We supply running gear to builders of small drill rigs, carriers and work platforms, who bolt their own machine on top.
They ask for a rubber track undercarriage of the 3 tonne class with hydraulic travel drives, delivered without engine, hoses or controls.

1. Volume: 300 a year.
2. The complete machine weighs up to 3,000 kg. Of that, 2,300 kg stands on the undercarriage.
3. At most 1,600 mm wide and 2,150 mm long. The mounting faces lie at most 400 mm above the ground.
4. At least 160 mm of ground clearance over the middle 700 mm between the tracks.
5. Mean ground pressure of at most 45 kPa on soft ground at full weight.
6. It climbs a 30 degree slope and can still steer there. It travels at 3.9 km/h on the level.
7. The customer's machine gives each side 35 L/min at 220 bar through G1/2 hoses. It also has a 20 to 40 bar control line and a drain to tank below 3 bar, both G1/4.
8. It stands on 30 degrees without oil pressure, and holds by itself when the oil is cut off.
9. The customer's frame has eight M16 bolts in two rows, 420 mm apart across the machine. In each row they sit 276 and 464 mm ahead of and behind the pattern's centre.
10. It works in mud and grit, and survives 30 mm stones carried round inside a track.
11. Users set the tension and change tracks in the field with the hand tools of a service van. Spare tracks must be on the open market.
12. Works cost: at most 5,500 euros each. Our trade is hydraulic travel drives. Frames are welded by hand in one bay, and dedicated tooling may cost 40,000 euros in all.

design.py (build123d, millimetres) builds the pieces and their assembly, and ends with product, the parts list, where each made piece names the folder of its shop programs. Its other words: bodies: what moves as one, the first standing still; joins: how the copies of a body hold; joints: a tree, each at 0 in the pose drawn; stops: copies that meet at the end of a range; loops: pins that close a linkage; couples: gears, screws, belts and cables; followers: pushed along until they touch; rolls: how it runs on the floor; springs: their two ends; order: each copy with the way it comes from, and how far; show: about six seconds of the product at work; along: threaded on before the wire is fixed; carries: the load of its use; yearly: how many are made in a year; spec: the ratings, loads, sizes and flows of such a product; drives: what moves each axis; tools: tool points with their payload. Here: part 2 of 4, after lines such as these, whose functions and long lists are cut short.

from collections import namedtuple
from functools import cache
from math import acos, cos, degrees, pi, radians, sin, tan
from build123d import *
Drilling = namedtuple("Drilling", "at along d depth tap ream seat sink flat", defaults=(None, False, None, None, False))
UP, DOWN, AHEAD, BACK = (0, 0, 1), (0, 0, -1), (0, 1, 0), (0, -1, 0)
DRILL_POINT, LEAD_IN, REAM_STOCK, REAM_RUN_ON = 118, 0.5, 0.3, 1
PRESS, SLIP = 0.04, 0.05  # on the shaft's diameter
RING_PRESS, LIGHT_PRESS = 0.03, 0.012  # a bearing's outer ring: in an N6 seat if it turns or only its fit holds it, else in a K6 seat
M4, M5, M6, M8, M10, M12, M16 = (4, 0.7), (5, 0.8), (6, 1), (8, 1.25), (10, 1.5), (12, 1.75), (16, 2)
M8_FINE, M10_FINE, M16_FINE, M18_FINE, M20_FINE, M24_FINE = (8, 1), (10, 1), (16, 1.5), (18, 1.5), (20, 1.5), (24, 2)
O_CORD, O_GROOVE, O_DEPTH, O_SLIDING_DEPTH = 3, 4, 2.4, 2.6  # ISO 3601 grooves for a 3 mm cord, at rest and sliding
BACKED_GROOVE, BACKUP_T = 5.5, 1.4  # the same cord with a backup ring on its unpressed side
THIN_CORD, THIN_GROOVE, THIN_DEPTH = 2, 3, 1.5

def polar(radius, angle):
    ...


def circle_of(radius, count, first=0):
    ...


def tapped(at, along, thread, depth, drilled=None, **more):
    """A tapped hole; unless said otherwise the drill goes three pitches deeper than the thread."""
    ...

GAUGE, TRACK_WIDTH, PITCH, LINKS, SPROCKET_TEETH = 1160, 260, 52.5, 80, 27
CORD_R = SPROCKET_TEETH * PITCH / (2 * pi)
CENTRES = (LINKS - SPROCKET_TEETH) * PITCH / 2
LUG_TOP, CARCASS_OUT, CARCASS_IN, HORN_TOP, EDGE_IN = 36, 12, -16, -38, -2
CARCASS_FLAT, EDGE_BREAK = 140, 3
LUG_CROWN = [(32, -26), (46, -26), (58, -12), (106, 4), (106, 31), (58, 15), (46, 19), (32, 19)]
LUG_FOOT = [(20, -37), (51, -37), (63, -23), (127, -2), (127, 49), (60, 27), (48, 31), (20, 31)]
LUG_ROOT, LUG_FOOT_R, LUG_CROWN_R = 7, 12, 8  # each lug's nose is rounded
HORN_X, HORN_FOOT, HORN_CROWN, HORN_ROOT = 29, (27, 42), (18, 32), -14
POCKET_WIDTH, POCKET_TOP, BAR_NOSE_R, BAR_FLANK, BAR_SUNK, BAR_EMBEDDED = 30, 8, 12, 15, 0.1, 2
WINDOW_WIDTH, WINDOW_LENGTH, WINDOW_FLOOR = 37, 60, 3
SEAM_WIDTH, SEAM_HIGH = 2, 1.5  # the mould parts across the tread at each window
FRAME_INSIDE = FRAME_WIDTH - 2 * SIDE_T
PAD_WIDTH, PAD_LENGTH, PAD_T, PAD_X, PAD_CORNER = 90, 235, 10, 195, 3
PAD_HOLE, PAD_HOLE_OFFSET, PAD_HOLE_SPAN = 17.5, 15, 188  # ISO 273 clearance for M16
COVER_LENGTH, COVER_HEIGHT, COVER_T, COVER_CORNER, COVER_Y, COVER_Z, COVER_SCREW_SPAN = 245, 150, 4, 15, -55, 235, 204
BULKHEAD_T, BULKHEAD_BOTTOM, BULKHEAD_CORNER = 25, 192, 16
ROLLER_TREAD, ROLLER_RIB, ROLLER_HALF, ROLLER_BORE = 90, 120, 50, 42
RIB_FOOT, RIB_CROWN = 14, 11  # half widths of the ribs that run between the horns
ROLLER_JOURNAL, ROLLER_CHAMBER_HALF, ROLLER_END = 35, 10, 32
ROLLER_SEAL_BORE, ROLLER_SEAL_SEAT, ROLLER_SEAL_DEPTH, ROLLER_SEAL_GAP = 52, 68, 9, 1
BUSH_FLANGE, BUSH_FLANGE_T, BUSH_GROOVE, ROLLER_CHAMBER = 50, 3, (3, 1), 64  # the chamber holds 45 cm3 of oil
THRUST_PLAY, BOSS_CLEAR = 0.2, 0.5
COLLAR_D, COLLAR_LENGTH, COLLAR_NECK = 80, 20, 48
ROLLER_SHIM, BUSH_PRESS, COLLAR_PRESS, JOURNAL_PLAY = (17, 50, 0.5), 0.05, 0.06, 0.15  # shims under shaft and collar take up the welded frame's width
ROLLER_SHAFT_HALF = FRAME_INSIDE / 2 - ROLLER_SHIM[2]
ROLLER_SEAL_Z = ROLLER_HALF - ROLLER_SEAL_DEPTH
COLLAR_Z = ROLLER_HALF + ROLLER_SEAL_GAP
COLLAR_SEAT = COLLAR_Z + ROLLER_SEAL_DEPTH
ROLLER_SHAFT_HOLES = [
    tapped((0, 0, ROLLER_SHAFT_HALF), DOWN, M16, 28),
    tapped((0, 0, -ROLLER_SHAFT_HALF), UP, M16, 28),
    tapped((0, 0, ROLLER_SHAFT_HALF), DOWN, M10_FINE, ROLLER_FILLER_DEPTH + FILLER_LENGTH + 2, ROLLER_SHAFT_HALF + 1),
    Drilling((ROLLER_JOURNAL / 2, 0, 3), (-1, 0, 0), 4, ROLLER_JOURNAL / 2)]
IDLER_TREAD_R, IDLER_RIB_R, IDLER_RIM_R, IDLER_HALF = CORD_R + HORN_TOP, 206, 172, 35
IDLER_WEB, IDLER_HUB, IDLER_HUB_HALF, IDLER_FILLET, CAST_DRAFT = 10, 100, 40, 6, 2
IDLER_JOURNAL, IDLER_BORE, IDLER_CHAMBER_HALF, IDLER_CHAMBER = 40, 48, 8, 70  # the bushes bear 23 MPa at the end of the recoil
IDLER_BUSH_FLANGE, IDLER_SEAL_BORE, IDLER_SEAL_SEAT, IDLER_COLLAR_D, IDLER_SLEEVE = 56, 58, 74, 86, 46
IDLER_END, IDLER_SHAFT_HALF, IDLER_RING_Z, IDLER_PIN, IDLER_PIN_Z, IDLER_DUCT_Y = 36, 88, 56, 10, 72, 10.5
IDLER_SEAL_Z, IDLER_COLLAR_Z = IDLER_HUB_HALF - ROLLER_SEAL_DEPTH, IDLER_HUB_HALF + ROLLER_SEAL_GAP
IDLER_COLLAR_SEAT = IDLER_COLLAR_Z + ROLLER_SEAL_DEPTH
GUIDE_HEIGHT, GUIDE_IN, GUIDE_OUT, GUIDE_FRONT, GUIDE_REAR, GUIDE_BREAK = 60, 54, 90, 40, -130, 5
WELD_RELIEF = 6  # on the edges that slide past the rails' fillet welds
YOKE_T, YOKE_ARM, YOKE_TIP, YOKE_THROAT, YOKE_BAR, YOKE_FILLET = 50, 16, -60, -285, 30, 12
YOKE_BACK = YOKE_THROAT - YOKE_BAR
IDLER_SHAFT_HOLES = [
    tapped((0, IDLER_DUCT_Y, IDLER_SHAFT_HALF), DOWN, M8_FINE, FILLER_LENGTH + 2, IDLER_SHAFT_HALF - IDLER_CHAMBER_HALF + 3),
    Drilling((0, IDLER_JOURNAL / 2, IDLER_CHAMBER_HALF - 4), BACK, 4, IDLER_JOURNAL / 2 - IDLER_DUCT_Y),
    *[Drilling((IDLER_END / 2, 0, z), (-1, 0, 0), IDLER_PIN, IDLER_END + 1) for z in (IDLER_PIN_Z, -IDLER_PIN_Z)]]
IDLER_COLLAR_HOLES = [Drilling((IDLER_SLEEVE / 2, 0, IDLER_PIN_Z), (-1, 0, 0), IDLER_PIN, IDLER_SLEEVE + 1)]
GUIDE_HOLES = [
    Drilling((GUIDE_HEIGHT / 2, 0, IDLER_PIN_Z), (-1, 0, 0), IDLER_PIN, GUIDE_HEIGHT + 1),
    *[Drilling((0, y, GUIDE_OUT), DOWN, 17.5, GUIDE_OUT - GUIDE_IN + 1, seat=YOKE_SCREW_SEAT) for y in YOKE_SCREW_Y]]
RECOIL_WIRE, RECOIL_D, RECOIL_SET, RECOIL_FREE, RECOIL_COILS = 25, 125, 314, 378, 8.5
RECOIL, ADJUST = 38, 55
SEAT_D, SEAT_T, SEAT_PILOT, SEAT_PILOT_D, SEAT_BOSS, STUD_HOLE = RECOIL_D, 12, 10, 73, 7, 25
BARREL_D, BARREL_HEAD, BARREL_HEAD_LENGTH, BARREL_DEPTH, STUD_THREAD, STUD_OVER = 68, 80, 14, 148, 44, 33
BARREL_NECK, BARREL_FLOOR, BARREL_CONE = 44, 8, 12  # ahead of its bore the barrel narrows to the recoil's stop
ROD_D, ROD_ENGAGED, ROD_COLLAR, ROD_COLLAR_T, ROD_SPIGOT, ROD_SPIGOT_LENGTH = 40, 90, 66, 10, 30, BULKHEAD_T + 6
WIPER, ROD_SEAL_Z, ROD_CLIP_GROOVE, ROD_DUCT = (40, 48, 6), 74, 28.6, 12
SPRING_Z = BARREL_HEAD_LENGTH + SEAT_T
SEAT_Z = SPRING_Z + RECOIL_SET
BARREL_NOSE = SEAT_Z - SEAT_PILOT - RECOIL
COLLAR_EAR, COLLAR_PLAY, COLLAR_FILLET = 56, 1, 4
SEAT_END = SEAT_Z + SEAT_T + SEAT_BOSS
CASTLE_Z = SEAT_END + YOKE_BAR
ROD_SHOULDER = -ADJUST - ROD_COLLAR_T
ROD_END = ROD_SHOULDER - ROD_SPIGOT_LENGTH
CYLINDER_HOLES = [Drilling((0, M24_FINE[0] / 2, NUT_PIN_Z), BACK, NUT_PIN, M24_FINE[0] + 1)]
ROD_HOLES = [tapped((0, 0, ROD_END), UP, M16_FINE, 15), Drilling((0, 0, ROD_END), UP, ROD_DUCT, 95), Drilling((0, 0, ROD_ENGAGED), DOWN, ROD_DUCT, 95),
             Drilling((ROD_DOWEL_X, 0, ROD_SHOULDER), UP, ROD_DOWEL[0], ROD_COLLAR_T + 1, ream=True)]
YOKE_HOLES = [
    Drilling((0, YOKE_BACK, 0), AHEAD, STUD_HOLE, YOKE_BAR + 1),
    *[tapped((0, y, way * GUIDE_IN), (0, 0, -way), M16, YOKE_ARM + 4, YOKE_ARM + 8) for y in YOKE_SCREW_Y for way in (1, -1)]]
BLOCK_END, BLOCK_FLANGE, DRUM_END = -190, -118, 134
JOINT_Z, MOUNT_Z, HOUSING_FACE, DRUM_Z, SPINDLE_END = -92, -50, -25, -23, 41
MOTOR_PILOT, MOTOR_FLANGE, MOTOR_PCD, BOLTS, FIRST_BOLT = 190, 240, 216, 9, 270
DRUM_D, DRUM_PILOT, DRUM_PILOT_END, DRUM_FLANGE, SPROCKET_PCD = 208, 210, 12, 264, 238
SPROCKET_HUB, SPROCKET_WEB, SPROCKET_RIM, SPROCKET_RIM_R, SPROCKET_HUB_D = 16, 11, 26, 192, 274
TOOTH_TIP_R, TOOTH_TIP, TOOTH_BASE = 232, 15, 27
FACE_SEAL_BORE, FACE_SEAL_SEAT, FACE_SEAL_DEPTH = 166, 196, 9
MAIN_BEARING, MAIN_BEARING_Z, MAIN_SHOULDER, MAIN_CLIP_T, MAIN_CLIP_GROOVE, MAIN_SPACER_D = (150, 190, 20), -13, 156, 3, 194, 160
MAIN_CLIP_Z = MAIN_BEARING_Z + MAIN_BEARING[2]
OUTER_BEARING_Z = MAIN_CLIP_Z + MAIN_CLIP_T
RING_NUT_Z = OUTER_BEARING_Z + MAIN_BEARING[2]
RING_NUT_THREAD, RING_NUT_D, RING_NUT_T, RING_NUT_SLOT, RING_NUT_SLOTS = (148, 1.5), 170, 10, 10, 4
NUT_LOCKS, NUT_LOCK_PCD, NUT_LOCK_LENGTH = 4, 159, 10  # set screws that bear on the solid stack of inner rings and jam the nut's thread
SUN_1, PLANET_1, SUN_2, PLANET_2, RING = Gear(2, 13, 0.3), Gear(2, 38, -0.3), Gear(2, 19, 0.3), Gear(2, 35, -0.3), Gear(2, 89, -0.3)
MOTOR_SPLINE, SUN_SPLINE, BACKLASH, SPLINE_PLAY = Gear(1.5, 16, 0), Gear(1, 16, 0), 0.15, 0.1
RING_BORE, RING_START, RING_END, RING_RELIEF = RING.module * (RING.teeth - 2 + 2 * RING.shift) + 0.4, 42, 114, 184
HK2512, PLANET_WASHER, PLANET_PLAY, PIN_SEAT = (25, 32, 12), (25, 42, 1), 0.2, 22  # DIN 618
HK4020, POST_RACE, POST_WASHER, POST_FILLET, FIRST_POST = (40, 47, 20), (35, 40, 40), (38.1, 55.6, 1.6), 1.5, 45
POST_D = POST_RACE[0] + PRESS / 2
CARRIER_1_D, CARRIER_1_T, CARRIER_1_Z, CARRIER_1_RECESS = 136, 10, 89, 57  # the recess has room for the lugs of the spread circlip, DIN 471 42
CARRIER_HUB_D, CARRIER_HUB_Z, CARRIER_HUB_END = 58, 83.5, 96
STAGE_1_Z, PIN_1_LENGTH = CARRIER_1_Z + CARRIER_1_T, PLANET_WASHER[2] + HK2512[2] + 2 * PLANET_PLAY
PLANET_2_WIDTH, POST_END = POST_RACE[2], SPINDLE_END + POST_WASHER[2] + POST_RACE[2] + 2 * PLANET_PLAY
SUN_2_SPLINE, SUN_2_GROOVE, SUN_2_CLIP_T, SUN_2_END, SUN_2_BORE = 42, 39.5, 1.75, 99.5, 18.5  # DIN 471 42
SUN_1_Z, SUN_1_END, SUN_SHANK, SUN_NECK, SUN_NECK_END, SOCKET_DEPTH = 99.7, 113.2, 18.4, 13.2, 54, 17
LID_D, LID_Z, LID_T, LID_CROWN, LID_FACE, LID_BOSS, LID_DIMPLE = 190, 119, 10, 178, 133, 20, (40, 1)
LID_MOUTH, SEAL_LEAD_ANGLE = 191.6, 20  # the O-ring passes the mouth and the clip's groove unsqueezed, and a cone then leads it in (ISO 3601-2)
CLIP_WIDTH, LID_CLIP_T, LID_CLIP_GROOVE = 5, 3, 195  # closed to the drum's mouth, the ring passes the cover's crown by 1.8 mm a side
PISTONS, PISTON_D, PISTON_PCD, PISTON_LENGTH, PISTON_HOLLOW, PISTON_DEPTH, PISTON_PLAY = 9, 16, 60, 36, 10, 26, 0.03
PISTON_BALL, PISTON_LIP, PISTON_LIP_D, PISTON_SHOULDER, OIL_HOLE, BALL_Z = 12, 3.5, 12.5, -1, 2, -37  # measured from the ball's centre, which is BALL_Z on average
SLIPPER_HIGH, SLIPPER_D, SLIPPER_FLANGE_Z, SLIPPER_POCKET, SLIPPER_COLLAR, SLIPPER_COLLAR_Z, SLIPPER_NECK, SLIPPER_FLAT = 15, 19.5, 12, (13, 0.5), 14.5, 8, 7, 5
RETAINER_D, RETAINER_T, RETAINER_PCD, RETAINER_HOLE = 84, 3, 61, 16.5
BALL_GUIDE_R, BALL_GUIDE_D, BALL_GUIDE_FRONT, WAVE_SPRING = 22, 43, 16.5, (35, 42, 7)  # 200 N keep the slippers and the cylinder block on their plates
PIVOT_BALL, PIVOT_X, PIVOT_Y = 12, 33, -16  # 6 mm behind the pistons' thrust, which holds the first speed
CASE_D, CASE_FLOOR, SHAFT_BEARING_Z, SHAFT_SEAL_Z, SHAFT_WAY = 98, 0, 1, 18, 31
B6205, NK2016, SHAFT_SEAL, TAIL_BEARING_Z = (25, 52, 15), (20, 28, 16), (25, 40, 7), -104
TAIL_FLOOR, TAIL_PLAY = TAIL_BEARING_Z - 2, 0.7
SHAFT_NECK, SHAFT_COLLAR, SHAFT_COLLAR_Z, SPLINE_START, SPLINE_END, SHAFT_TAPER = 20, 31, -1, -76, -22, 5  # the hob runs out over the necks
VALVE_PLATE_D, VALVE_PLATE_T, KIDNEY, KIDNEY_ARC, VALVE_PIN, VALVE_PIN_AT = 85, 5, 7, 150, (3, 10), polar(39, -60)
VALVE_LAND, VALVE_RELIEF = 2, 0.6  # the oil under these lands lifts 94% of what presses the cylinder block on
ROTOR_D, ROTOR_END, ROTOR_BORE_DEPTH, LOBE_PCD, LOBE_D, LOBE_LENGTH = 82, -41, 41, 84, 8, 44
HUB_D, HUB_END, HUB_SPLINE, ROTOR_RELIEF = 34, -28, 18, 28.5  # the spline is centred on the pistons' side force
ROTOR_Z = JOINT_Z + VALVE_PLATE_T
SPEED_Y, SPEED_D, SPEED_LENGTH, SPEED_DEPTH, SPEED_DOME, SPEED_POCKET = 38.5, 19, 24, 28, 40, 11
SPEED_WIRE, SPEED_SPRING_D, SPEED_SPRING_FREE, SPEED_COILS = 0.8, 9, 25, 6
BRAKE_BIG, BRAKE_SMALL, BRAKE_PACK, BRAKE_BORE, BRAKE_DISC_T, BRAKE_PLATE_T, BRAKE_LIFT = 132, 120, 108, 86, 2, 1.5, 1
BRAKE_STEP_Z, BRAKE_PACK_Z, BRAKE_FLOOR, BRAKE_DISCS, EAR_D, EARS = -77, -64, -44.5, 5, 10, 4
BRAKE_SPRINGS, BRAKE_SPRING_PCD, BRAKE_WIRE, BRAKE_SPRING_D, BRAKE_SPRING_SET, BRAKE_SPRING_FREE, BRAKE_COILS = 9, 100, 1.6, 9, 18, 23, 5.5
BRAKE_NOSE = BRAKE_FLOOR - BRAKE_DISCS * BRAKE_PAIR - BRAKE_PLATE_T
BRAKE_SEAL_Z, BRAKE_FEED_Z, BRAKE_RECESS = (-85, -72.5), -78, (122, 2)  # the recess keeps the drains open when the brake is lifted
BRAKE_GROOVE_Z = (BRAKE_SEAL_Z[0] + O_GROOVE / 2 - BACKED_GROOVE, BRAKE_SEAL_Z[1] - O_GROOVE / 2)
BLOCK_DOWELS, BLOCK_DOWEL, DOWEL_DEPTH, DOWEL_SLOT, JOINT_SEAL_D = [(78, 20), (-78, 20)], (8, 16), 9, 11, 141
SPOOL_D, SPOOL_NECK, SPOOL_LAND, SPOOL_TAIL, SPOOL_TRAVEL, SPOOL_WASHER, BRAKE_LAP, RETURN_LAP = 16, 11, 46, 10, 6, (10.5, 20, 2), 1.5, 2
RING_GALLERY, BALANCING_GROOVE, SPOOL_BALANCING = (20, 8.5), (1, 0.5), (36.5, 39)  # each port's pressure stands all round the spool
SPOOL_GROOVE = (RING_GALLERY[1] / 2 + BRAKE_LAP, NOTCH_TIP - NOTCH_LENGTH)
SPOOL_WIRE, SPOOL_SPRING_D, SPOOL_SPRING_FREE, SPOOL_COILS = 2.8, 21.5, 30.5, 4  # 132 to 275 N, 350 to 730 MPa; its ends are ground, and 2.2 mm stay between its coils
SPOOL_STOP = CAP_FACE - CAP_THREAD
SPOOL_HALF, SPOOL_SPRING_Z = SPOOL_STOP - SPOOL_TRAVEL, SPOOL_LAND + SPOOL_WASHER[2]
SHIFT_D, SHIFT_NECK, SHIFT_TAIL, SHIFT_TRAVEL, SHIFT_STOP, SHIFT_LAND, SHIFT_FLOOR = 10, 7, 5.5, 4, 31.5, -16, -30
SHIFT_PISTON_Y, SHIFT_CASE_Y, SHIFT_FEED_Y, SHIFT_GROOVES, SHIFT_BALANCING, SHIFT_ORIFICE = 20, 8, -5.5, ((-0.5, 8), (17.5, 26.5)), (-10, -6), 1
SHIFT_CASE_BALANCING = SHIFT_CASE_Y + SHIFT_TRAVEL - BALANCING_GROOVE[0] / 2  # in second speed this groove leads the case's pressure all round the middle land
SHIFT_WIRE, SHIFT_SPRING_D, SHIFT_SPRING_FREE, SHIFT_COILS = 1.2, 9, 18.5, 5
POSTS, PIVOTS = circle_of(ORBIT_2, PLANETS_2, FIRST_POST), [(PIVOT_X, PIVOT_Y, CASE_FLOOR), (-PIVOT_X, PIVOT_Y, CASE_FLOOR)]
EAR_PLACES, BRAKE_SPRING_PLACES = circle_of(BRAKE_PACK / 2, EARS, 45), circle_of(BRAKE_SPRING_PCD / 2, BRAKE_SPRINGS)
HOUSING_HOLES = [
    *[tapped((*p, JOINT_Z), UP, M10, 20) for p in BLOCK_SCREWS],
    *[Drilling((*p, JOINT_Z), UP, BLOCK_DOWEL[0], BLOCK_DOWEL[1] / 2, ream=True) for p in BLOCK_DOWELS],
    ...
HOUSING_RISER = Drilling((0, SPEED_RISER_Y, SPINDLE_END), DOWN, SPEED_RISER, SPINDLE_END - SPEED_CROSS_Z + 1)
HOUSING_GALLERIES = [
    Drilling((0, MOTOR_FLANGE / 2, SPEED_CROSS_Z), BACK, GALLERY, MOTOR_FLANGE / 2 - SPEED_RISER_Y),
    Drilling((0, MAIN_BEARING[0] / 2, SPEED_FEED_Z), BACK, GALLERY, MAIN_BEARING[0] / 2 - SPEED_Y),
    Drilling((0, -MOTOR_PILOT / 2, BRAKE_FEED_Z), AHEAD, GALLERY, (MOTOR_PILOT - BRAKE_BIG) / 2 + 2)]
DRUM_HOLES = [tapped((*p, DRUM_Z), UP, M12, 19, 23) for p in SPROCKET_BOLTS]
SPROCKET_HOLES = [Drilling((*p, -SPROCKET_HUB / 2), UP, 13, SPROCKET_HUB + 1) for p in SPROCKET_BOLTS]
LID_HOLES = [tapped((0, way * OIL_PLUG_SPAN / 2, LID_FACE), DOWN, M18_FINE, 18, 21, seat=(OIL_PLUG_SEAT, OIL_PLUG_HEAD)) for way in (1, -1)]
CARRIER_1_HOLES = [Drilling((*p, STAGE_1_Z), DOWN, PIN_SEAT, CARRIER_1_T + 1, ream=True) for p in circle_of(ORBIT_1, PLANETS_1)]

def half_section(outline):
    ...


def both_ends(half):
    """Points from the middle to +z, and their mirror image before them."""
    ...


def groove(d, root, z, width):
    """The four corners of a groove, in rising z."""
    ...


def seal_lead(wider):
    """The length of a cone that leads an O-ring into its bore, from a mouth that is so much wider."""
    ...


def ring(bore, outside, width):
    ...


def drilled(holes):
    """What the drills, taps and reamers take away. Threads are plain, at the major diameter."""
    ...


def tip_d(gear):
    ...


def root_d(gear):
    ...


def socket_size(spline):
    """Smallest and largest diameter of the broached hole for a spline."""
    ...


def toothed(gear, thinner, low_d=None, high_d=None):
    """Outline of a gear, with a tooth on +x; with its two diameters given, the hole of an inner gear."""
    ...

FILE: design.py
def make_pad():
    with BuildPart() as pad:
        with BuildSketch():
            RectangleRounded(PAD_WIDTH, PAD_LENGTH, PAD_CORNER)
            with Locations((PAD_HOLE_OFFSET, PAD_HOLE_SPAN / 2), (PAD_HOLE_OFFSET, -PAD_HOLE_SPAN / 2)):
                Circle(PAD_HOLE / 2, mode=Mode.SUBTRACT)
        extrude(amount=PAD_T)
    return pad.part


def make_access_cover():
    with BuildPart() as cover:
        with BuildSketch():
            RectangleRounded(COVER_HEIGHT, COVER_LENGTH, COVER_CORNER)
            with GridLocations(0, COVER_SCREW_SPAN, 1, 2):
                Circle(9 / 2, mode=Mode.SUBTRACT)
        extrude(amount=COVER_T)
    return cover.part


# ---- Track; the origin is the sprocket's centre
def along_track(s):
    """The place on the cords s mm along the loop from its rear end, over the top first; z points outward."""
    quarter = pi * CORD_R / 2
    turned = min(s, quarter) + min(max(s - quarter - CENTRES, 0), 2 * quarter) + max(s - 3 * quarter - 2 * CENTRES, 0)
    run = min(max(s - quarter, 0), CENTRES) - min(max(s - 3 * quarter - CENTRES, 0), CENTRES)
    return Pos(0, run, 0) * Rot(90 - degrees(turned / CORD_R), 0, 0) * Pos(0, 0, CORD_R)


def frustum(low, high):
    """A block between two rectangles, each given as (across, along, height)."""
    with BuildPart() as block:
        for across, along, height in (low, high):
            with BuildSketch(Plane.XY.offset(height)):
                Rectangle(across, along)
        loft(ruled=True)
    return block.part


def bar_section():
    """A core bar where it crosses the channel: x runs along the track, y outward from the cords."""
    centre, top = CARCASS_IN + BAR_SUNK + BAR_NOSE_R, POCKET_TOP + BAR_EMBEDDED
    x, y = BAR_NOSE_R * cos(radians(BAR_FLANK)), centre - BAR_NOSE_R * sin(radians(BAR_FLANK))
    back = x + (top - y) * tan(radians(BAR_FLANK))
    with BuildSketch() as section:
        with BuildLine():
            ThreePointArc((-x, y), (0, centre - BAR_NOSE_R), (x, y))
            Polyline((x, y), (back, top), (-back, top), (-x, y))
        make_face()
    return section.sketch


def make_track():
    """Two bands of steel cord and 80 forged core bars, whose horns stand up inside, are vulcanised into the rubber"""
    with BuildPart() as lug:
        for corners, height, nose in ((LUG_FOOT, LUG_ROOT, LUG_FOOT_R), (LUG_CROWN, LUG_TOP, LUG_CROWN_R)):
            with BuildSketch(Plane.XY.offset(height)) as outline:
                Polygon(*corners, align=None)
                fillet(outline.vertices().group_by(Axis.Y)[0], nose)
        loft(ruled=True)
    horn = frustum((*HORN_FOOT, HORN_ROOT), (*HORN_CROWN, HORN_TOP))
    with BuildPart() as bar:
        extrude(Plane.YZ * bar_section(), POCKET_WIDTH / 2 + BAR_EMBEDDED, both=True)
    window = frustum((WINDOW_WIDTH - 3, WINDOW_LENGTH - 8, WINDOW_FLOOR), (WINDOW_WIDTH, WINDOW_LENGTH, CARCASS_OUT + SEAM_HIGH + 0.5))
    seam = frustum((TRACK_WIDTH - 2 * EDGE_BREAK, SEAM_WIDTH, CARCASS_OUT - SEAM_HIGH), (TRACK_WIDTH - 2 * EDGE_BREAK, SEAM_WIDTH, CARCASS_OUT + SEAM_HIGH))
    edge = TRACK_WIDTH / 2
    half = [(POCKET_WIDTH / 2, POCKET_TOP), (POCKET_WIDTH / 2, CARCASS_IN), (CARCASS_FLAT / 2, CARCASS_IN), (edge, EDGE_IN), (edge, CARCASS_OUT - EDGE_BREAK), (edge - EDGE_BREAK / 2, CARCASS_OUT)]
    with BuildPart() as track:
        with BuildSketch(Plane.XZ) as section:
            Polygon(*[(x, CORD_R + h) for x, h in half], *[(-x, CORD_R + h) for x, h in reversed(half)], align=None)
        extrude(amount=-CENTRES)
        revolve(section.sketch, Axis.X, 180)
        add(Pos(0, CENTRES, 0) * Rot(180, 0, 0) * track.part)
        add([along_track(k * PITCH) * Rot(0, 0, turn) * lug.part for k in range(1, LINKS, 2) for turn in (0, 180)]
            + [along_track((k + 0.5) * PITCH) * Pos(x, 0, 0) * horn for k in range(LINKS) for x in (HORN_X, -HORN_X)] + [along_track(k * PITCH) * seam for k in range(0, LINKS, 2)])
        add([along_track((k + 0.5) * PITCH) * bar.part for k in range(LINKS)])
        add([along_track(k * PITCH) * window for k in range(0, LINKS, 2)], mode=Mode.SUBTRACT)
    return track.part


# ---- Bottom roller
def bush_outline(journal, bore, flange, start, seal_z):
    end = seal_z + BUSH_FLANGE_T
    return [(bore + BUSH_PRESS, start, LEAD_IN), (bore + BUSH_PRESS, seal_z), (flange, seal_z), (flange, end, LEAD_IN), (journal, end, LEAD_IN), (journal, start, LEAD_IN)]


def thrust_boss(journal, flange, seal_z, floor):
    """The corners of the boss that reaches from a collar's floor, through the face seal, to the bush's flange."""
    face = seal_z + BUSH_FLANGE_T + THRUST_PLAY
    return [(journal + BOSS_CLEAR, floor), (journal + BOSS_CLEAR, face, LEAD_IN), (flange, face, LEAD_IN), (flange, floor)]


def grooved_bush(outline, journal):
    """Grooves along the bore and across the flange lead the oil from the chamber to the thrust face and the face seal."""
    with BuildPart() as bush:
        revolve(half_section(outline), Axis.Z)
        with BuildSketch():
            Rectangle(journal / 2 + BUSH_GROOVE[1], BUSH_GROOVE[0], align=(Align.MIN, Align.CENTER))
        box = bush.part.bounding_box()
        extrude(amount=box.max.Z, mode=Mode.SUBTRACT)
        with BuildSketch(Plane.XY.offset(box.max.Z)):
            Rectangle(box.size.X + 1, BUSH_GROOVE[0])
        extrude(amount=-BUSH_GROOVE[1], mode=Mode.SUBTRACT)
    return bush.part


ROLLER_SHELL = [
    *both_ends([(ROLLER_RIB, RIB_CROWN, 1), (ROLLER_TREAD, RIB_FOOT), (ROLLER_TREAD, ROLLER_HALF, 2)]),
    *reversed(both_ends([(ROLLER_CHAMBER, ROLLER_CHAMBER_HALF), (ROLLER_BORE, ROLLER_CHAMBER_HALF), (ROLLER_BORE, ROLLER_SEAL_Z, LEAD_IN), (ROLLER_SEAL_SEAT, ROLLER_SEAL_Z), (ROLLER_SEAL_SEAT, ROLLER_HALF, 1)]))]
ROLLER_BUSH = bush_outline(ROLLER_JOURNAL, ROLLER_BORE, BUSH_FLANGE, ROLLER_CHAMBER_HALF, ROLLER_SEAL_Z)
ROLLER_SHAFT = [
    (0, -ROLLER_SHAFT_HALF),
    *both_ends([(ROLLER_JOURNAL - JOURNAL_PLAY, COLLAR_SEAT, LEAD_IN), (ROLLER_END + COLLAR_PRESS, COLLAR_SEAT), (ROLLER_END + COLLAR_PRESS, ROLLER_SHAFT_HALF, 1)]),
    (0, ROLLER_SHAFT_HALF)]
ROLLER_COLLAR = [
    (COLLAR_D, COLLAR_Z, LEAD_IN), (COLLAR_D, COLLAR_Z + COLLAR_LENGTH, 2), (COLLAR_NECK, COLLAR_Z + COLLAR_LENGTH), (COLLAR_NECK, ROLLER_SHAFT_HALF, 1),
    (ROLLER_END, ROLLER_SHAFT_HALF), (ROLLER_END, COLLAR_SEAT, LEAD_IN), *thrust_boss(ROLLER_JOURNAL, BUSH_FLANGE, ROLLER_SEAL_Z, COLLAR_SEAT), (ROLLER_SEAL_SEAT, COLLAR_SEAT), (ROLLER_SEAL_SEAT, COLLAR_Z, 1)]


def make_roller_shell():
    with BuildPart() as shell:
        revolve(half_section(ROLLER_SHELL), Axis.Z)
    return shell.part


def make_roller_bush():
    return grooved_bush(ROLLER_BUSH, ROLLER_JOURNAL)


def make_roller_shaft():
    with BuildPart() as shaft:
        revolve(half_section(ROLLER_SHAFT), Axis.Z)
        add(drilled(ROLLER_SHAFT_HOLES), mode=Mode.SUBTRACT)
    return shaft.part


def make_roller_collar():
    with BuildPart() as collar:
        revolve(half_section(ROLLER_COLLAR), Axis.Z)
    return collar.part


# ---- Idler and tensioner
IDLER_HOLLOW = both_ends([(IDLER_CHAMBER, IDLER_CHAMBER_HALF, 3), (IDLER_BORE, IDLER_CHAMBER_HALF), (IDLER_BORE, IDLER_SEAL_Z, LEAD_IN), (IDLER_SEAL_SEAT, IDLER_SEAL_Z),
                          (IDLER_SEAL_SEAT, IDLER_HUB_HALF - 1), (IDLER_SEAL_SEAT + 2, IDLER_HUB_HALF)])
IDLER_BUSH = bush_outline(IDLER_JOURNAL, IDLER_BORE, IDLER_BUSH_FLANGE, IDLER_CHAMBER_HALF, IDLER_SEAL_Z)
IDLER_SHAFT = [
    (0, -IDLER_SHAFT_HALF),
    *both_ends([(IDLER_JOURNAL - JOURNAL_PLAY, IDLER_COLLAR_SEAT), (IDLER_END - SLIP, IDLER_COLLAR_SEAT),
                *groove(IDLER_END - SLIP, IDLER_END - 2 * THIN_DEPTH, IDLER_RING_Z - THIN_GROOVE / 2, THIN_GROOVE), (IDLER_END - SLIP, IDLER_SHAFT_HALF, 1)]),
    (0, IDLER_SHAFT_HALF)]
IDLER_COLLAR = [
    (IDLER_COLLAR_D, IDLER_COLLAR_Z, LEAD_IN), (IDLER_COLLAR_D, GUIDE_IN, 1), (IDLER_SLEEVE - SLIP, GUIDE_IN), (IDLER_SLEEVE - SLIP, IDLER_SHAFT_HALF, 1),
    (IDLER_END, IDLER_SHAFT_HALF, LEAD_IN), (IDLER_END, IDLER_COLLAR_SEAT, 1), *thrust_boss(IDLER_JOURNAL, IDLER_BUSH_FLANGE, IDLER_SEAL_Z, IDLER_COLLAR_SEAT),
    (IDLER_SEAL_SEAT, IDLER_COLLAR_SEAT), (IDLER_SEAL_SEAT, IDLER_COLLAR_Z, 1)]
SPRING_SEAT = [
    (SEAT_PILOT_D, SEAT_Z - SEAT_PILOT, 2), (SEAT_PILOT_D, SEAT_Z), (SEAT_D, SEAT_Z, 1), (SEAT_D, SEAT_Z + SEAT_T, 1), (BARREL_D, SEAT_Z + SEAT_T), (BARREL_D, SEAT_END, 1),
    (STUD_HOLE, SEAT_END, LEAD_IN), (STUD_HOLE, SEAT_Z - SEAT_PILOT, 1)]
STUD_END = CASTLE_Z + STUD_OVER
GREASE_CYLINDER = [
    (BARREL_HEAD, 0, 1), (BARREL_HEAD, BARREL_HEAD_LENGTH, LEAD_IN), (BARREL_D + 2 * PRESS, BARREL_HEAD_LENGTH), (BARREL_D + 2 * PRESS, SPRING_Z + 2), (BARREL_D - 0.5, SPRING_Z + 4),
    (BARREL_D - 0.5, BARREL_DEPTH + BARREL_FLOOR), (BARREL_NECK, BARREL_DEPTH + BARREL_FLOOR + BARREL_CONE), (BARREL_NECK, BARREL_NOSE, 1), (M24_FINE[0], BARREL_NOSE),
    *groove(M24_FINE[0], M24_FINE[0] - 3, STUD_END - STUD_THREAD - 4, 4), (M24_FINE[0], STUD_END, 1.5), (0, STUD_END),
    (0, BARREL_DEPTH), (ROD_D, BARREL_DEPTH), (ROD_D, WIPER[2], 1), (WIPER[1], WIPER[2]), (WIPER[1], 0, LEAD_IN)]
ROD_CLIP_Z = ROD_SHOULDER - BULKHEAD_T - 1.8
TENSION_ROD = [
    (0, ROD_END), (ROD_SPIGOT, ROD_END, 1), *groove(ROD_SPIGOT, ROD_CLIP_GROOVE, ROD_CLIP_Z, 1.6), (ROD_SPIGOT, ROD_SHOULDER), (ROD_COLLAR, ROD_SHOULDER, 1), (ROD_COLLAR, -ADJUST, 1),
    (ROD_D - 2 * SLIP, -ADJUST), *groove(ROD_D - 2 * SLIP, ROD_D - 2 * O_DEPTH, ROD_SEAL_Z, BACKED_GROOVE), (ROD_D - 2 * SLIP, ROD_ENGAGED, 1.5), (0, ROD_ENGAGED)]


def idler_section(bore_r):
    """Half section of the wheel as it is cast, with draft from its middle plane."""
    slope = tan(radians(CAST_DRAFT))
    web, hub = IDLER_WEB / 2, IDLER_HUB / 2
    half = [
        (IDLER_RIB_R, 0), (IDLER_RIB_R - RIB_CROWN * slope, RIB_CROWN), (IDLER_TREAD_R, RIB_FOOT), (IDLER_TREAD_R - (IDLER_HALF - RIB_FOOT) * slope, IDLER_HALF),
        (IDLER_RIM_R + 4, IDLER_HALF), (IDLER_RIM_R, web), (hub + 4, web), (hub, IDLER_HUB_HALF), (bore_r, IDLER_HUB_HALF)]
    with BuildSketch(Plane.XZ) as section:
        with BuildLine():
            Polyline(*half, *[(r, -z) for r, z in reversed(half[1:])], close=True)
        make_face()
        fillet(section.vertices().filter_by(lambda v: abs(abs(v.Y) - web) < 0.01), IDLER_FILLET)
        fillet(section.vertices().filter_by(lambda v: v.X > IDLER_RIM_R and round(abs(v.Y), 2) in (RIB_CROWN, RIB_FOOT, IDLER_HALF)), IDLER_FILLET / 2)
    return section.sketch


def make_idler_wheel():
    with BuildPart() as wheel:
        revolve(idler_section(IDLER_BORE / 2 - 1), Axis.Z)
        revolve(half_section([(0, -IDLER_HUB_HALF), *IDLER_HOLLOW, (0, IDLER_HUB_HALF)]), Axis.Z, mode=Mode.SUBTRACT)
    return wheel.part


def make_idler_bush():
    return grooved_bush(IDLER_BUSH, IDLER_JOURNAL)


def make_idler_collar():
    with BuildPart() as collar:
        revolve(half_section(IDLER_COLLAR), Axis.Z)
        add(drilled(IDLER_COLLAR_HOLES), mode=Mode.SUBTRACT)
    return collar.part


def make_idler_shaft():
    with BuildPart() as shaft:
        revolve(half_section(IDLER_SHAFT), Axis.Z)
        add(drilled(IDLER_SHAFT_HOLES), mode=Mode.SUBTRACT)
    return shaft.part


def guide_outline():
    with BuildSketch() as outline:
        with Locations((0, GUIDE_REAR)):
            Rectangle(GUIDE_HEIGHT, GUIDE_FRONT - GUIDE_REAR, align=(Align.CENTER, Align.MIN))
        chamfer(outline.vertices(), GUIDE_BREAK)
    return outline.sketch


def make_guide_block():
    with BuildPart() as block:
        extrude(Pos(0, 0, GUIDE_IN) * guide_outline(), GUIDE_OUT - GUIDE_IN)
        with BuildSketch(Plane.XZ) as section:
            Rectangle(GUIDE_HEIGHT, GUIDE_OUT, align=(Align.CENTER, Align.MIN))
            chamfer(section.vertices().group_by(Axis.Y)[-1], WELD_RELIEF)
        extrude(amount=-GUIDE_REAR, both=True, mode=Mode.INTERSECT)
        with Locations(Plane((0, 0, GUIDE_IN), z_dir=DOWN)):
            CounterSinkHole(IDLER_SLEEVE / 2, IDLER_SLEEVE / 2 + 1, counter_sink_angle=90)
        add(drilled(GUIDE_HOLES), mode=Mode.SUBTRACT)
    return block.part


def yoke_outline(stock=0):
    """The fork, in y and z; stock lies on the faces that are milled."""
    with BuildSketch() as outline:
        with Locations((YOKE_BACK - stock, 0)):
            Rectangle(YOKE_TIP - YOKE_BACK + stock, 2 * (GUIDE_IN + stock), align=(Align.MIN, Align.CENTER))
        with Locations((YOKE_THROAT, 0)):
            RectangleRounded(-YOKE_THROAT, 2 * (GUIDE_IN - YOKE_ARM), YOKE_FILLET, align=(Align.MIN, Align.CENTER), mode=Mode.SUBTRACT)
    return outline.sketch


def make_yoke():
    with BuildPart() as yoke:
        extrude(Plane.YZ * yoke_outline(), YOKE_T / 2, both=True)
        add(drilled(YOKE_HOLES), mode=Mode.SUBTRACT)
    return yoke.part


def make_spring_seat():
    with BuildPart() as seat:
        revolve(half_section(SPRING_SEAT), Axis.Z)
    return seat.part


def make_spring_collar():
    """Its ears slide between the side plates, and keep the cylinder from turning."""
    with BuildPart() as collar:
        with BuildSketch(Plane.XY.offset(BARREL_HEAD_LENGTH)) as outline:
            Circle(SEAT_D / 2)
            Rectangle(FRAME_INSIDE - 2 * COLLAR_PLAY, COLLAR_EAR)
            fillet(outline.vertices().filter_by(lambda v: abs(v.X) < SEAT_D / 2), COLLAR_FILLET)
            chamfer(outline.vertices().filter_by(lambda v: abs(v.X) > SEAT_D / 2 + COLLAR_FILLET), WELD_RELIEF)
        extrude(amount=SEAT_T)
        with Locations(Plane((0, 0, BARREL_HEAD_LENGTH), z_dir=DOWN)):
            CounterSinkHole(BARREL_D / 2, BARREL_D / 2 + 1, counter_sink_angle=90)
    return collar.part


def make_grease_cylinder():
    with BuildPart() as cylinder:
        revolve(half_section(GREASE_CYLINDER), Axis.Z)
        add(drilled(CYLINDER_HOLES), mode=Mode.SUBTRACT)
    return cylinder.part


def make_tension_rod():
    with BuildPart() as rod:
        revolve(half_section(TENSION_ROD), Axis.Z)
        add(drilled(ROD_HOLES), mode=Mode.SUBTRACT)
    return rod.part


def coil(outside, wire, length):
    with BuildPart() as spring:
        revolve(half_section(ring(outside - 2 * wire, outside, length)), Axis.Z)
    return spring.part


def make_recoil_spring():
    return coil(RECOIL_D, RECOIL_WIRE, RECOIL_SET)


def make_brake_spring():
    return coil(BRAKE_SPRING_D, BRAKE_WIRE, BRAKE_SPRING_SET)


def make_spool_spring():
    return coil(SPOOL_SPRING_D, SPOOL_WIRE, SPOOL_STOP - SPOOL_SPRING_Z)


def make_shift_spring():
    return coil(SHIFT_SPRING_D, SHIFT_WIRE, SHIFT_LAND - SHIFT_FLOOR)


SPEED_SPRING_Z = CASE_FLOOR + SPEED_LENGTH - SPEED_POCKET

SPEED_SPRING_SET = CASE_FLOOR + SPEED_DEPTH - SPEED_SPRING_Z


def make_speed_spring():
    return coil(SPEED_SPRING_D, SPEED_WIRE, SPEED_SPRING_SET)


# ---- Travel drive
THREAD_RELIEF_Z, SHAFT_SEAT, MAIN_SEAT = RING_NUT_Z - 1, B6205[1] - LIGHT_PRESS, MAIN_BEARING[1] - RING_PRESS
SHAFT_SHOULDER_Z, SEAL_SHOULDER_Z = SHAFT_BEARING_Z + B6205[2], SHAFT_SEAL_Z + SHAFT_SEAL[2]  # the case's pressure holds the seal on its shoulder
MOTOR_HOUSING = [
    (MOTOR_PILOT - 2 * SLIP, JOINT_Z, 1), (MOTOR_PILOT - 2 * SLIP, MOUNT_Z), (MOTOR_FLANGE, MOUNT_Z, 1), (MOTOR_FLANGE, HOUSING_FACE, 1), (MAIN_SHOULDER, HOUSING_FACE), (MAIN_SHOULDER, MAIN_BEARING_Z),
    (MAIN_BEARING[0], MAIN_BEARING_Z), (MAIN_BEARING[0], THREAD_RELIEF_Z, LEAD_IN), *groove(RING_NUT_THREAD[0], RING_NUT_THREAD[0] - 2.4, THREAD_RELIEF_Z, 3)[1:], (RING_NUT_THREAD[0], SPINDLE_END, 0.8),
    (SHAFT_WAY, SPINDLE_END), (SHAFT_WAY, SEAL_SHOULDER_Z), (SHAFT_SEAL[1], SEAL_SHOULDER_Z), (SHAFT_SEAL[1], SHAFT_SHOULDER_Z + 1), (B6205[1] - 7, SHAFT_SHOULDER_Z + 1), (B6205[1] - 7, SHAFT_SHOULDER_Z),
    (SHAFT_SEAT, SHAFT_SHOULDER_Z), (SHAFT_SEAT, CASE_FLOOR, LEAD_IN),
    (CASE_D, CASE_FLOOR), (CASE_D, BRAKE_FLOOR, LEAD_IN), (BRAKE_PACK + 0.6, BRAKE_FLOOR), (BRAKE_PACK + 0.6, BRAKE_PACK_Z, LEAD_IN), (BRAKE_SMALL, BRAKE_PACK_Z), (BRAKE_SMALL, BRAKE_STEP_Z, 1),
    (BRAKE_BIG, BRAKE_STEP_Z), (BRAKE_BIG, JOINT_Z, 1)]
LID_LEAD_Z = LID_Z + LID_T - seal_lead(LID_MOUTH - LID_D)
# The ring gear is the drum's narrowest bore, so that its broach passes right through.
DRUM = [
    (DRUM_FLANGE, DRUM_Z, 1), (DRUM_FLANGE, -SPROCKET_HUB / 2, 1), (DRUM_PILOT - 2 * SLIP, -SPROCKET_HUB / 2), (DRUM_PILOT - 2 * SLIP, DRUM_PILOT_END), (DRUM_D, DRUM_PILOT_END + 2), (DRUM_D, DRUM_END, 2.5),
    (LID_MOUTH, DRUM_END, LEAD_IN), *reversed(groove(LID_MOUTH, LID_CLIP_GROOVE, LID_Z + LID_T, LID_CLIP_T + 0.1)), (LID_D, LID_LEAD_Z), (LID_D, LID_Z), (RING_RELIEF, LID_Z), (RING_RELIEF, RING_END), (RING_BORE, RING_END, LEAD_IN),
    (RING_BORE, RING_START, LEAD_IN), (RING_RELIEF, RING_START), (RING_RELIEF, RING_NUT_Z + PLANET_PLAY), (MAIN_SEAT, RING_NUT_Z + PLANET_PLAY),
    *reversed(groove(MAIN_SEAT, MAIN_CLIP_GROOVE, MAIN_CLIP_Z, MAIN_CLIP_T)), (MAIN_SEAT, DRUM_Z + FACE_SEAL_DEPTH, LEAD_IN), (FACE_SEAL_SEAT, DRUM_Z + FACE_SEAL_DEPTH), (FACE_SEAL_SEAT, DRUM_Z, 1)]
LID_SEAL_Z = LID_Z + LID_T / 2
GEARBOX_COVER = [
    (0, RING_END), (LID_BOSS, RING_END, 1), (LID_BOSS, LID_Z), (LID_D - 2 * SLIP, LID_Z, LEAD_IN), *groove(LID_D - 2 * SLIP, LID_D - 2 * O_DEPTH, LID_SEAL_Z - O_GROOVE / 2, O_GROOVE),
    (LID_D - 2 * SLIP, LID_Z + LID_T), (LID_CROWN, LID_Z + LID_T), (LID_CROWN, LID_FACE, 1), (LID_DIMPLE[0], LID_FACE), (LID_DIMPLE[0], LID_FACE - LID_DIMPLE[1]), (0, LID_FACE - LID_DIMPLE[1])]
RING_NUT = [
    (MAIN_SPACER_D, RING_NUT_Z), (MAIN_SPACER_D, RING_NUT_Z + 1), (RING_NUT_D, RING_NUT_Z + 1, LEAD_IN), (RING_NUT_D, RING_NUT_Z + RING_NUT_T, LEAD_IN),
    (RING_NUT_THREAD[0], RING_NUT_Z + RING_NUT_T, LEAD_IN), (RING_NUT_THREAD[0], RING_NUT_Z, LEAD_IN)]
RING_NUT_HOLES = [tapped((*p, RING_NUT_Z + RING_NUT_T), DOWN, M5, RING_NUT_T + 2) for p in circle_of(NUT_LOCK_PCD / 2, NUT_LOCKS, 45)]
RING_NUT_NOTCHES = circle_of(RING_NUT_D / 2, RING_NUT_SLOTS)
CARRIER_SOCKET = (root_d(SUN_2) + 1.8, SUN_2_SPLINE + 0.3)
PLANET_CARRIER = [
    (CARRIER_1_D, CARRIER_1_Z, 1), (CARRIER_1_D, STAGE_1_Z, 1), (CARRIER_1_RECESS, STAGE_1_Z, LEAD_IN), (CARRIER_1_RECESS, CARRIER_HUB_END),
    (CARRIER_SOCKET[0], CARRIER_HUB_END), (CARRIER_SOCKET[0], CARRIER_HUB_Z, LEAD_IN), (CARRIER_HUB_D, CARRIER_HUB_Z, LEAD_IN), (CARRIER_HUB_D, CARRIER_1_Z, 1)]
SUN_2_CLIP_Z = CARRIER_HUB_END + 0.1
SECOND_SUN = [
    (tip_d(SUN_2), SPINDLE_END + PLANET_PLAY, LEAD_IN), (tip_d(SUN_2), CARRIER_HUB_Z), (SUN_2_SPLINE, CARRIER_HUB_Z), *groove(SUN_2_SPLINE, SUN_2_GROOVE, SUN_2_CLIP_Z, SUN_2_CLIP_T + 0.1),
    (SUN_2_SPLINE, SUN_2_END, LEAD_IN), (SUN_2_BORE, SUN_2_END, LEAD_IN), (SUN_2_BORE, SPINDLE_END + PLANET_PLAY, LEAD_IN)]
SOCKET_Z = SPINDLE_END - 1 - SOCKET_DEPTH
SUN_SPLINE_END = SOCKET_Z + SOCKET_DEPTH + 1
FIRST_SUN = [
    (0, SOCKET_Z), (tip_d(SUN_SPLINE), SOCKET_Z, 1), (tip_d(SUN_SPLINE), SUN_SPLINE_END), (SUN_NECK, SUN_SPLINE_END), (SUN_NECK, SUN_NECK_END), (SUN_SHANK, SUN_NECK_END + 3), (SUN_SHANK, SUN_1_Z),
    (tip_d(SUN_1), SUN_1_Z, LEAD_IN), (tip_d(SUN_1), SUN_1_END, LEAD_IN), (0, SUN_1_END)]
SHAFT_END = SOCKET_Z + SOCKET_DEPTH
TAIL_FIT, TAIL_END = NK2016[0] - PISTON_PLAY, TAIL_FLOOR + TAIL_PLAY
MOTOR_SHAFT = [
    (0, TAIL_END), (TAIL_FIT, TAIL_END, LEAD_IN), (TAIL_FIT, SPLINE_START - SHAFT_TAPER), (tip_d(MOTOR_SPLINE), SPLINE_START), (tip_d(MOTOR_SPLINE), SPLINE_END), (SHAFT_NECK, SPLINE_END + SHAFT_TAPER),
    (SHAFT_NECK, SHAFT_COLLAR_Z - SHAFT_TAPER), (SHAFT_COLLAR, SHAFT_COLLAR_Z), (SHAFT_COLLAR, SHAFT_BEARING_Z), (B6205[0], SHAFT_BEARING_Z), (B6205[0], SHAFT_END, 1), (0, SHAFT_END)]
SHAFT_HOLES = [Drilling((0, 0, SHAFT_END), DOWN, socket_size(SUN_SPLINE)[0], SOCKET_DEPTH + 4)]
CYLINDER_BLOCK = [
    (ROTOR_D, ROTOR_Z, 1), (ROTOR_D, ROTOR_END, 1), (HUB_D - SLIP, ROTOR_END), (HUB_D - SLIP, HUB_END, LEAD_IN), (socket_size(MOTOR_SPLINE)[0], HUB_END, LEAD_IN),
    (socket_size(MOTOR_SPLINE)[0], HUB_END - HUB_SPLINE), (ROTOR_RELIEF, HUB_END - HUB_SPLINE), (ROTOR_RELIEF, ROTOR_Z, LEAD_IN)]
LAND_IN, LAND_OUT, VALVE_BORE = PISTON_PCD - KIDNEY - 2 * VALVE_LAND, PISTON_PCD + KIDNEY + 2 * VALVE_LAND, NK2016[1] + 0.1
VALVE_PLATE = [
    (LAND_OUT, JOINT_Z), *groove(LAND_OUT, VALVE_PLATE_D, JOINT_Z + VALVE_RELIEF, VALVE_PLATE_T - 2 * VALVE_RELIEF), (LAND_OUT, ROTOR_Z),
    (LAND_IN, ROTOR_Z), (LAND_IN, ROTOR_Z - VALVE_RELIEF), (VALVE_BORE, ROTOR_Z - VALVE_RELIEF), (VALVE_BORE, JOINT_Z + VALVE_RELIEF, LEAD_IN), (LAND_IN, JOINT_Z + VALVE_RELIEF), (LAND_IN, JOINT_Z)]
BRAKE_BACK = JOINT_Z + BRAKE_LIFT
BRAKE_PISTON = [
    (BRAKE_BIG - 2 * SLIP, BRAKE_BACK, LEAD_IN), *groove(BRAKE_BIG - 2 * SLIP, BRAKE_BIG - 2 * O_SLIDING_DEPTH, BRAKE_GROOVE_Z[0], BACKED_GROOVE), (BRAKE_BIG - 2 * SLIP, BRAKE_STEP_Z - 2, LEAD_IN),
    (BRAKE_SMALL - 2 * SLIP, BRAKE_STEP_Z - 2), *groove(BRAKE_SMALL - 2 * SLIP, BRAKE_SMALL - 2 * O_SLIDING_DEPTH, BRAKE_GROOVE_Z[1], BACKED_GROOVE), (BRAKE_SMALL - 2 * SLIP, BRAKE_PACK_Z - 2, LEAD_IN),
    (BRAKE_PACK - 2, BRAKE_PACK_Z - 2), (BRAKE_PACK - 2, BRAKE_NOSE, LEAD_IN), (BRAKE_BORE, BRAKE_NOSE, LEAD_IN), (BRAKE_BORE, BRAKE_BACK + BRAKE_RECESS[1], LEAD_IN),
    (BRAKE_RECESS[0], BRAKE_BACK + BRAKE_RECESS[1]), (BRAKE_RECESS[0], BRAKE_BACK)]
SPOOL_FIT, SHIFT_FIT, PISTON_FIT = SPOOL_D - PISTON_PLAY, SHIFT_D - PISTON_PLAY, PISTON_D - PISTON_PLAY


def balancing(d, places):
    return [corner for z in places for corner in groove(d, d - 2 * BALANCING_GROOVE[1], z, BALANCING_GROOVE[0])]


SPOOL = [
    (0, -SPOOL_HALF),
    *both_ends([*groove(SPOOL_FIT, SPOOL_NECK, SPOOL_GROOVE[0], SPOOL_GROOVE[1] - SPOOL_GROOVE[0]), *balancing(SPOOL_FIT, SPOOL_BALANCING),
                (SPOOL_FIT, SPOOL_LAND, LEAD_IN), (SPOOL_TAIL, SPOOL_LAND), (SPOOL_TAIL, SPOOL_HALF, LEAD_IN)]),
    (0, SPOOL_HALF)]
SHIFT_END = SHIFT_FLOOR + SHIFT_TRAVEL
SHIFT_NECKS = [groove(SHIFT_FIT, SHIFT_NECK, start, end - start) for start, end in SHIFT_GROOVES]
SHIFT_SPOOL = [
    (0, SHIFT_END), (SHIFT_TAIL, SHIFT_END, LEAD_IN), (SHIFT_TAIL, SHIFT_LAND), (SHIFT_FIT, SHIFT_LAND, LEAD_IN), *balancing(SHIFT_FIT, SHIFT_BALANCING),
    *SHIFT_NECKS[0], *balancing(SHIFT_FIT, [SHIFT_CASE_BALANCING]), *SHIFT_NECKS[1], (SHIFT_FIT, SHIFT_STOP, LEAD_IN), (0, SHIFT_STOP)]


def on_sphere(radius, known):
    """The other coordinate of a point on a sphere's outline."""
    return (radius ** 2 - known ** 2) ** 0.5


def retainer_seat(z):
    """The diameter of the cone that touches the ball guide at half the retainer's thickness."""
    middle = SLIPPER_FLANGE_Z - RETAINER_T / 2
    return 2 * (BALL_GUIDE_R ** 2 - middle * z) / on_sphere(BALL_GUIDE_R, middle), z


PISTON = [(0, -PISTON_LENGTH), (PISTON_FIT, -PISTON_LENGTH, LEAD_IN), (PISTON_FIT, PISTON_SHOULDER), (PISTON_LIP_D, PISTON_LIP), (0, PISTON_LIP)]
SLIPPER_R, SLIPPER_FLOOR = (PISTON_BALL - SLIP) / 2, SLIPPER_HIGH - SLIPPER_POCKET[1]
SLIPPER_POLE = -on_sphere(SLIPPER_R, SLIPPER_FLAT / 2)
SLIPPER = [
    (OIL_HOLE, SLIPPER_POLE), (SLIPPER_FLAT, SLIPPER_POLE), (SLIPPER_NECK, 0), (SLIPPER_NECK, SLIPPER_COLLAR_Z), (SLIPPER_COLLAR, SLIPPER_COLLAR_Z, LEAD_IN), (SLIPPER_COLLAR, SLIPPER_FLANGE_Z),
    (SLIPPER_D, SLIPPER_FLANGE_Z), (SLIPPER_D, SLIPPER_HIGH, LEAD_IN), (SLIPPER_POCKET[0], SLIPPER_HIGH), (SLIPPER_POCKET[0], SLIPPER_FLOOR), (OIL_HOLE, SLIPPER_FLOOR)]
RETAINER_Z = SLIPPER_FLANGE_Z - RETAINER_T
RETAINER = [(RETAINER_D, RETAINER_Z, LEAD_IN), (RETAINER_D, SLIPPER_FLANGE_Z), retainer_seat(SLIPPER_FLANGE_Z), retainer_seat(RETAINER_Z)]
BALL_GUIDE_REAR, BALL_GUIDE_STEP = ROTOR_END + WAVE_SPRING[2] - BALL_Z, HUB_END - BALL_Z + 1.5
BALL_GUIDE = [
    (BALL_GUIDE_D, BALL_GUIDE_REAR), (BALL_GUIDE_D, BALL_GUIDE_FRONT), (tip_d(MOTOR_SPLINE) + 0.2, BALL_GUIDE_FRONT), (tip_d(MOTOR_SPLINE) + 0.2, BALL_GUIDE_STEP),
    (HUB_D, BALL_GUIDE_STEP), (HUB_D, BALL_GUIDE_REAR, LEAD_IN)]


def sprocket_outline(less=0):
    """27 teeth whose round roots take the core bars; less is the draft at the rim's faces."""
    root, tip, step = CORD_R + CARCASS_IN - less, TOOTH_TIP_R - less, 360 / SPROCKET_TEETH
    base_r = root + 6
    top, base = degrees((TOOTH_TIP / 2 - less) / tip), degrees((TOOTH_BASE / 2 - less) / base_r)
    with BuildSketch() as outline:
        with BuildLine():
            for at in (FIRST_BOLT + k * step for k in range(SPROCKET_TEETH)):
                Polyline(polar(base_r, at - base), polar(tip, at - top), polar(tip, at + top), polar(base_r, at + base))
                ThreePointArc(polar(base_r, at + base), polar(root, at + step / 2), polar(base_r, at + step - base))
        make_face()
    return outline.sketch


@cache
def sprocket_blank():
    rim, web, hub = SPROCKET_RIM / 2, SPROCKET_WEB / 2, SPROCKET_HUB / 2
    with BuildPart() as half:
        loft([sprocket_outline(), Pos(0, 0, rim) * sprocket_outline(rim * tan(radians(CAST_DRAFT)))], ruled=True)
        dish = [(0, hub), (SPROCKET_HUB_D, hub), (SPROCKET_HUB_D + 16, web), (2 * SPROCKET_RIM_R - 30, web), (2 * SPROCKET_RIM_R, rim), (0, rim)]
        revolve(half_section(dish), Axis.Z, mode=Mode.SUBTRACT)
        mirror(about=Plane.XY)
    return half.part


def make_sprocket():
    with BuildPart() as sprocket:
        add(sprocket_blank())
        with Locations(Plane((0, 0, -SPROCKET_HUB / 2), z_dir=DOWN)):
            CounterSinkHole(DRUM_PILOT / 2, DRUM_PILOT / 2 + 1, counter_sink_angle=90)
        add(drilled(SPROCKET_HOLES), mode=Mode.SUBTRACT)
    return sprocket.part


def make_motor_housing():
    with BuildPart() as housing:
        revolve(half_section(MOTOR_HOUSING), Axis.Z)
        with BuildSketch(Plane.XY.offset(SPINDLE_END)):
            with Locations(*POSTS):
                Circle(POST_D / 2)
        extrude(amount=POST_END - SPINDLE_END)
        rims = housing.edges(Select.LAST).filter_by(GeomType.CIRCLE).group_by(Axis.Z)
        fillet(rims[0], POST_FILLET)
        chamfer(housing.edges().group_by(Axis.Z)[-1], LEAD_IN)
        for z, outside, inside, depth in ((HOUSING_FACE, FACE_SEAL_SEAT, MAIN_SHOULDER, -FACE_SEAL_DEPTH), (JOINT_Z, JOINT_SEAL_D + THIN_GROOVE, JOINT_SEAL_D - THIN_GROOVE, THIN_DEPTH)):
            with BuildSketch(Plane.XY.offset(z)):
                Circle(outside / 2)
                Circle(inside / 2, mode=Mode.SUBTRACT)
            extrude(amount=depth, mode=Mode.SUBTRACT)
        with BuildSketch(Plane.XY.offset(BRAKE_PACK_Z)):
            with Locations(*EAR_PLACES):
                Circle(EAR_D / 2)
        extrude(amount=BRAKE_FLOOR - BRAKE_PACK_Z, mode=Mode.SUBTRACT)
        with Locations(*PIVOTS):
            Sphere(PIVOT_BALL / 2, mode=Mode.SUBTRACT)
        add(drilled([*HOUSING_HOLES, HOUSING_RISER, *HOUSING_GALLERIES]), mode=Mode.SUBTRACT)
    return housing.part


RING_HOLE = (RING, -BACKLASH, RING_BORE, RING.module * (RING.teeth + 2.5 + 2 * RING.shift))


def make_drum():
    with BuildPart() as drum:
        revolve(half_section(DRUM), Axis.Z)
        extrude(Pos(0, 0, RING_START) * toothed(*RING_HOLE), RING_END - RING_START, dir=UP, mode=Mode.SUBTRACT)
        add(drilled(DRUM_HOLES), mode=Mode.SUBTRACT)
    return drum.part


def make_gearbox_cover():
    with BuildPart() as cover:
        revolve(half_section(GEARBOX_COVER), Axis.Z)
        add(drilled(LID_HOLES), mode=Mode.SUBTRACT)
    return cover.part


BEARING_SPACER = [(MAIN_SPACER_D, MAIN_CLIP_Z), (MAIN_SPACER_D, OUTER_BEARING_Z), (MAIN_BEARING[0] + 0.2, OUTER_BEARING_Z, LEAD_IN), (MAIN_BEARING[0] + 0.2, MAIN_CLIP_Z, LEAD_IN)]


def make_bearing_spacer():
    with BuildPart() as spacer:
        revolve(half_section(BEARING_SPACER), Axis.Z)
    return spacer.part


def make_ring_nut():
    with BuildPart() as nut:
        revolve(half_section(RING_NUT), Axis.Z)
        with Locations(*[(*p, RING_NUT_Z + RING_NUT_T) for p in RING_NUT_NOTCHES]):
            Hole(RING_NUT_SLOT / 2)
        add(drilled(RING_NUT_HOLES), mode=Mode.SUBTRACT)
    return nut.part


CARRIER_HOLE = (SUN_2, BACKLASH - SPLINE_PLAY, *CARRIER_SOCKET)
ROTOR_HOLE = (MOTOR_SPLINE, -SPLINE_PLAY, *socket_size(MOTOR_SPLINE))
SHAFT_HOLE = (SUN_SPLINE, -SPLINE_PLAY, *socket_size(SUN_SPLINE))


def make_planet_carrier():
    with BuildPart() as carrier:
        revolve(half_section(PLANET_CARRIER), Axis.Z)
        extrude(Pos(0, 0, CARRIER_HUB_Z) * toothed(*CARRIER_HOLE), CARRIER_HUB_END - CARRIER_HUB_Z, dir=UP, mode=Mode.SUBTRACT)
        add(drilled(CARRIER_1_HOLES), mode=Mode.SUBTRACT)
    return carrier.part


PIN_RACE, PIN_FOOT = HK2512[0] - 0.03, LEAD_IN - CARRIER_1_T
FIRST_PIN = [(0, PIN_FOOT), (PIN_SEAT + PRESS, PIN_FOOT, LEAD_IN), (PIN_SEAT + PRESS, 0), (PIN_RACE, 0), (PIN_RACE, PIN_1_LENGTH, LEAD_IN), (0, PIN_1_LENGTH)]
PIN_HOLES = [tapped((0, 0, PIN_1_LENGTH), DOWN, M5, 10)]


def make_first_pin():
    """z = 0 is the carrier's face."""
    with BuildPart() as pin:
        revolve(half_section(FIRST_PIN), Axis.Z)
        add(drilled(PIN_HOLES), mode=Mode.SUBTRACT)
    return pin.part


def planet_outline(gear, needle, width):
    return [(tip_d(gear), 0, LEAD_IN), (tip_d(gear), width, LEAD_IN), (needle[1] - RING_PRESS, width, LEAD_IN), (needle[1] - RING_PRESS, 0, LEAD_IN)]


def tooth_gaps(gear, start, end, thinner=BACKLASH):
    """What the hob takes away between start and end."""
    with BuildPart() as gaps:
        with BuildSketch(Plane.XY.offset(start)):
            Circle(tip_d(gear) / 2 + 1)
            add(toothed(gear, thinner, None, tip_d(gear) + 0.2), mode=Mode.SUBTRACT)
        extrude(amount=end - start)
    return gaps.part


def make_first_planet():
    with BuildPart() as planet:
        revolve(half_section(planet_outline(PLANET_1, HK2512, HK2512[2])), Axis.Z)
        add(tooth_gaps(PLANET_1, 0, HK2512[2]), mode=Mode.SUBTRACT)
    return planet.part
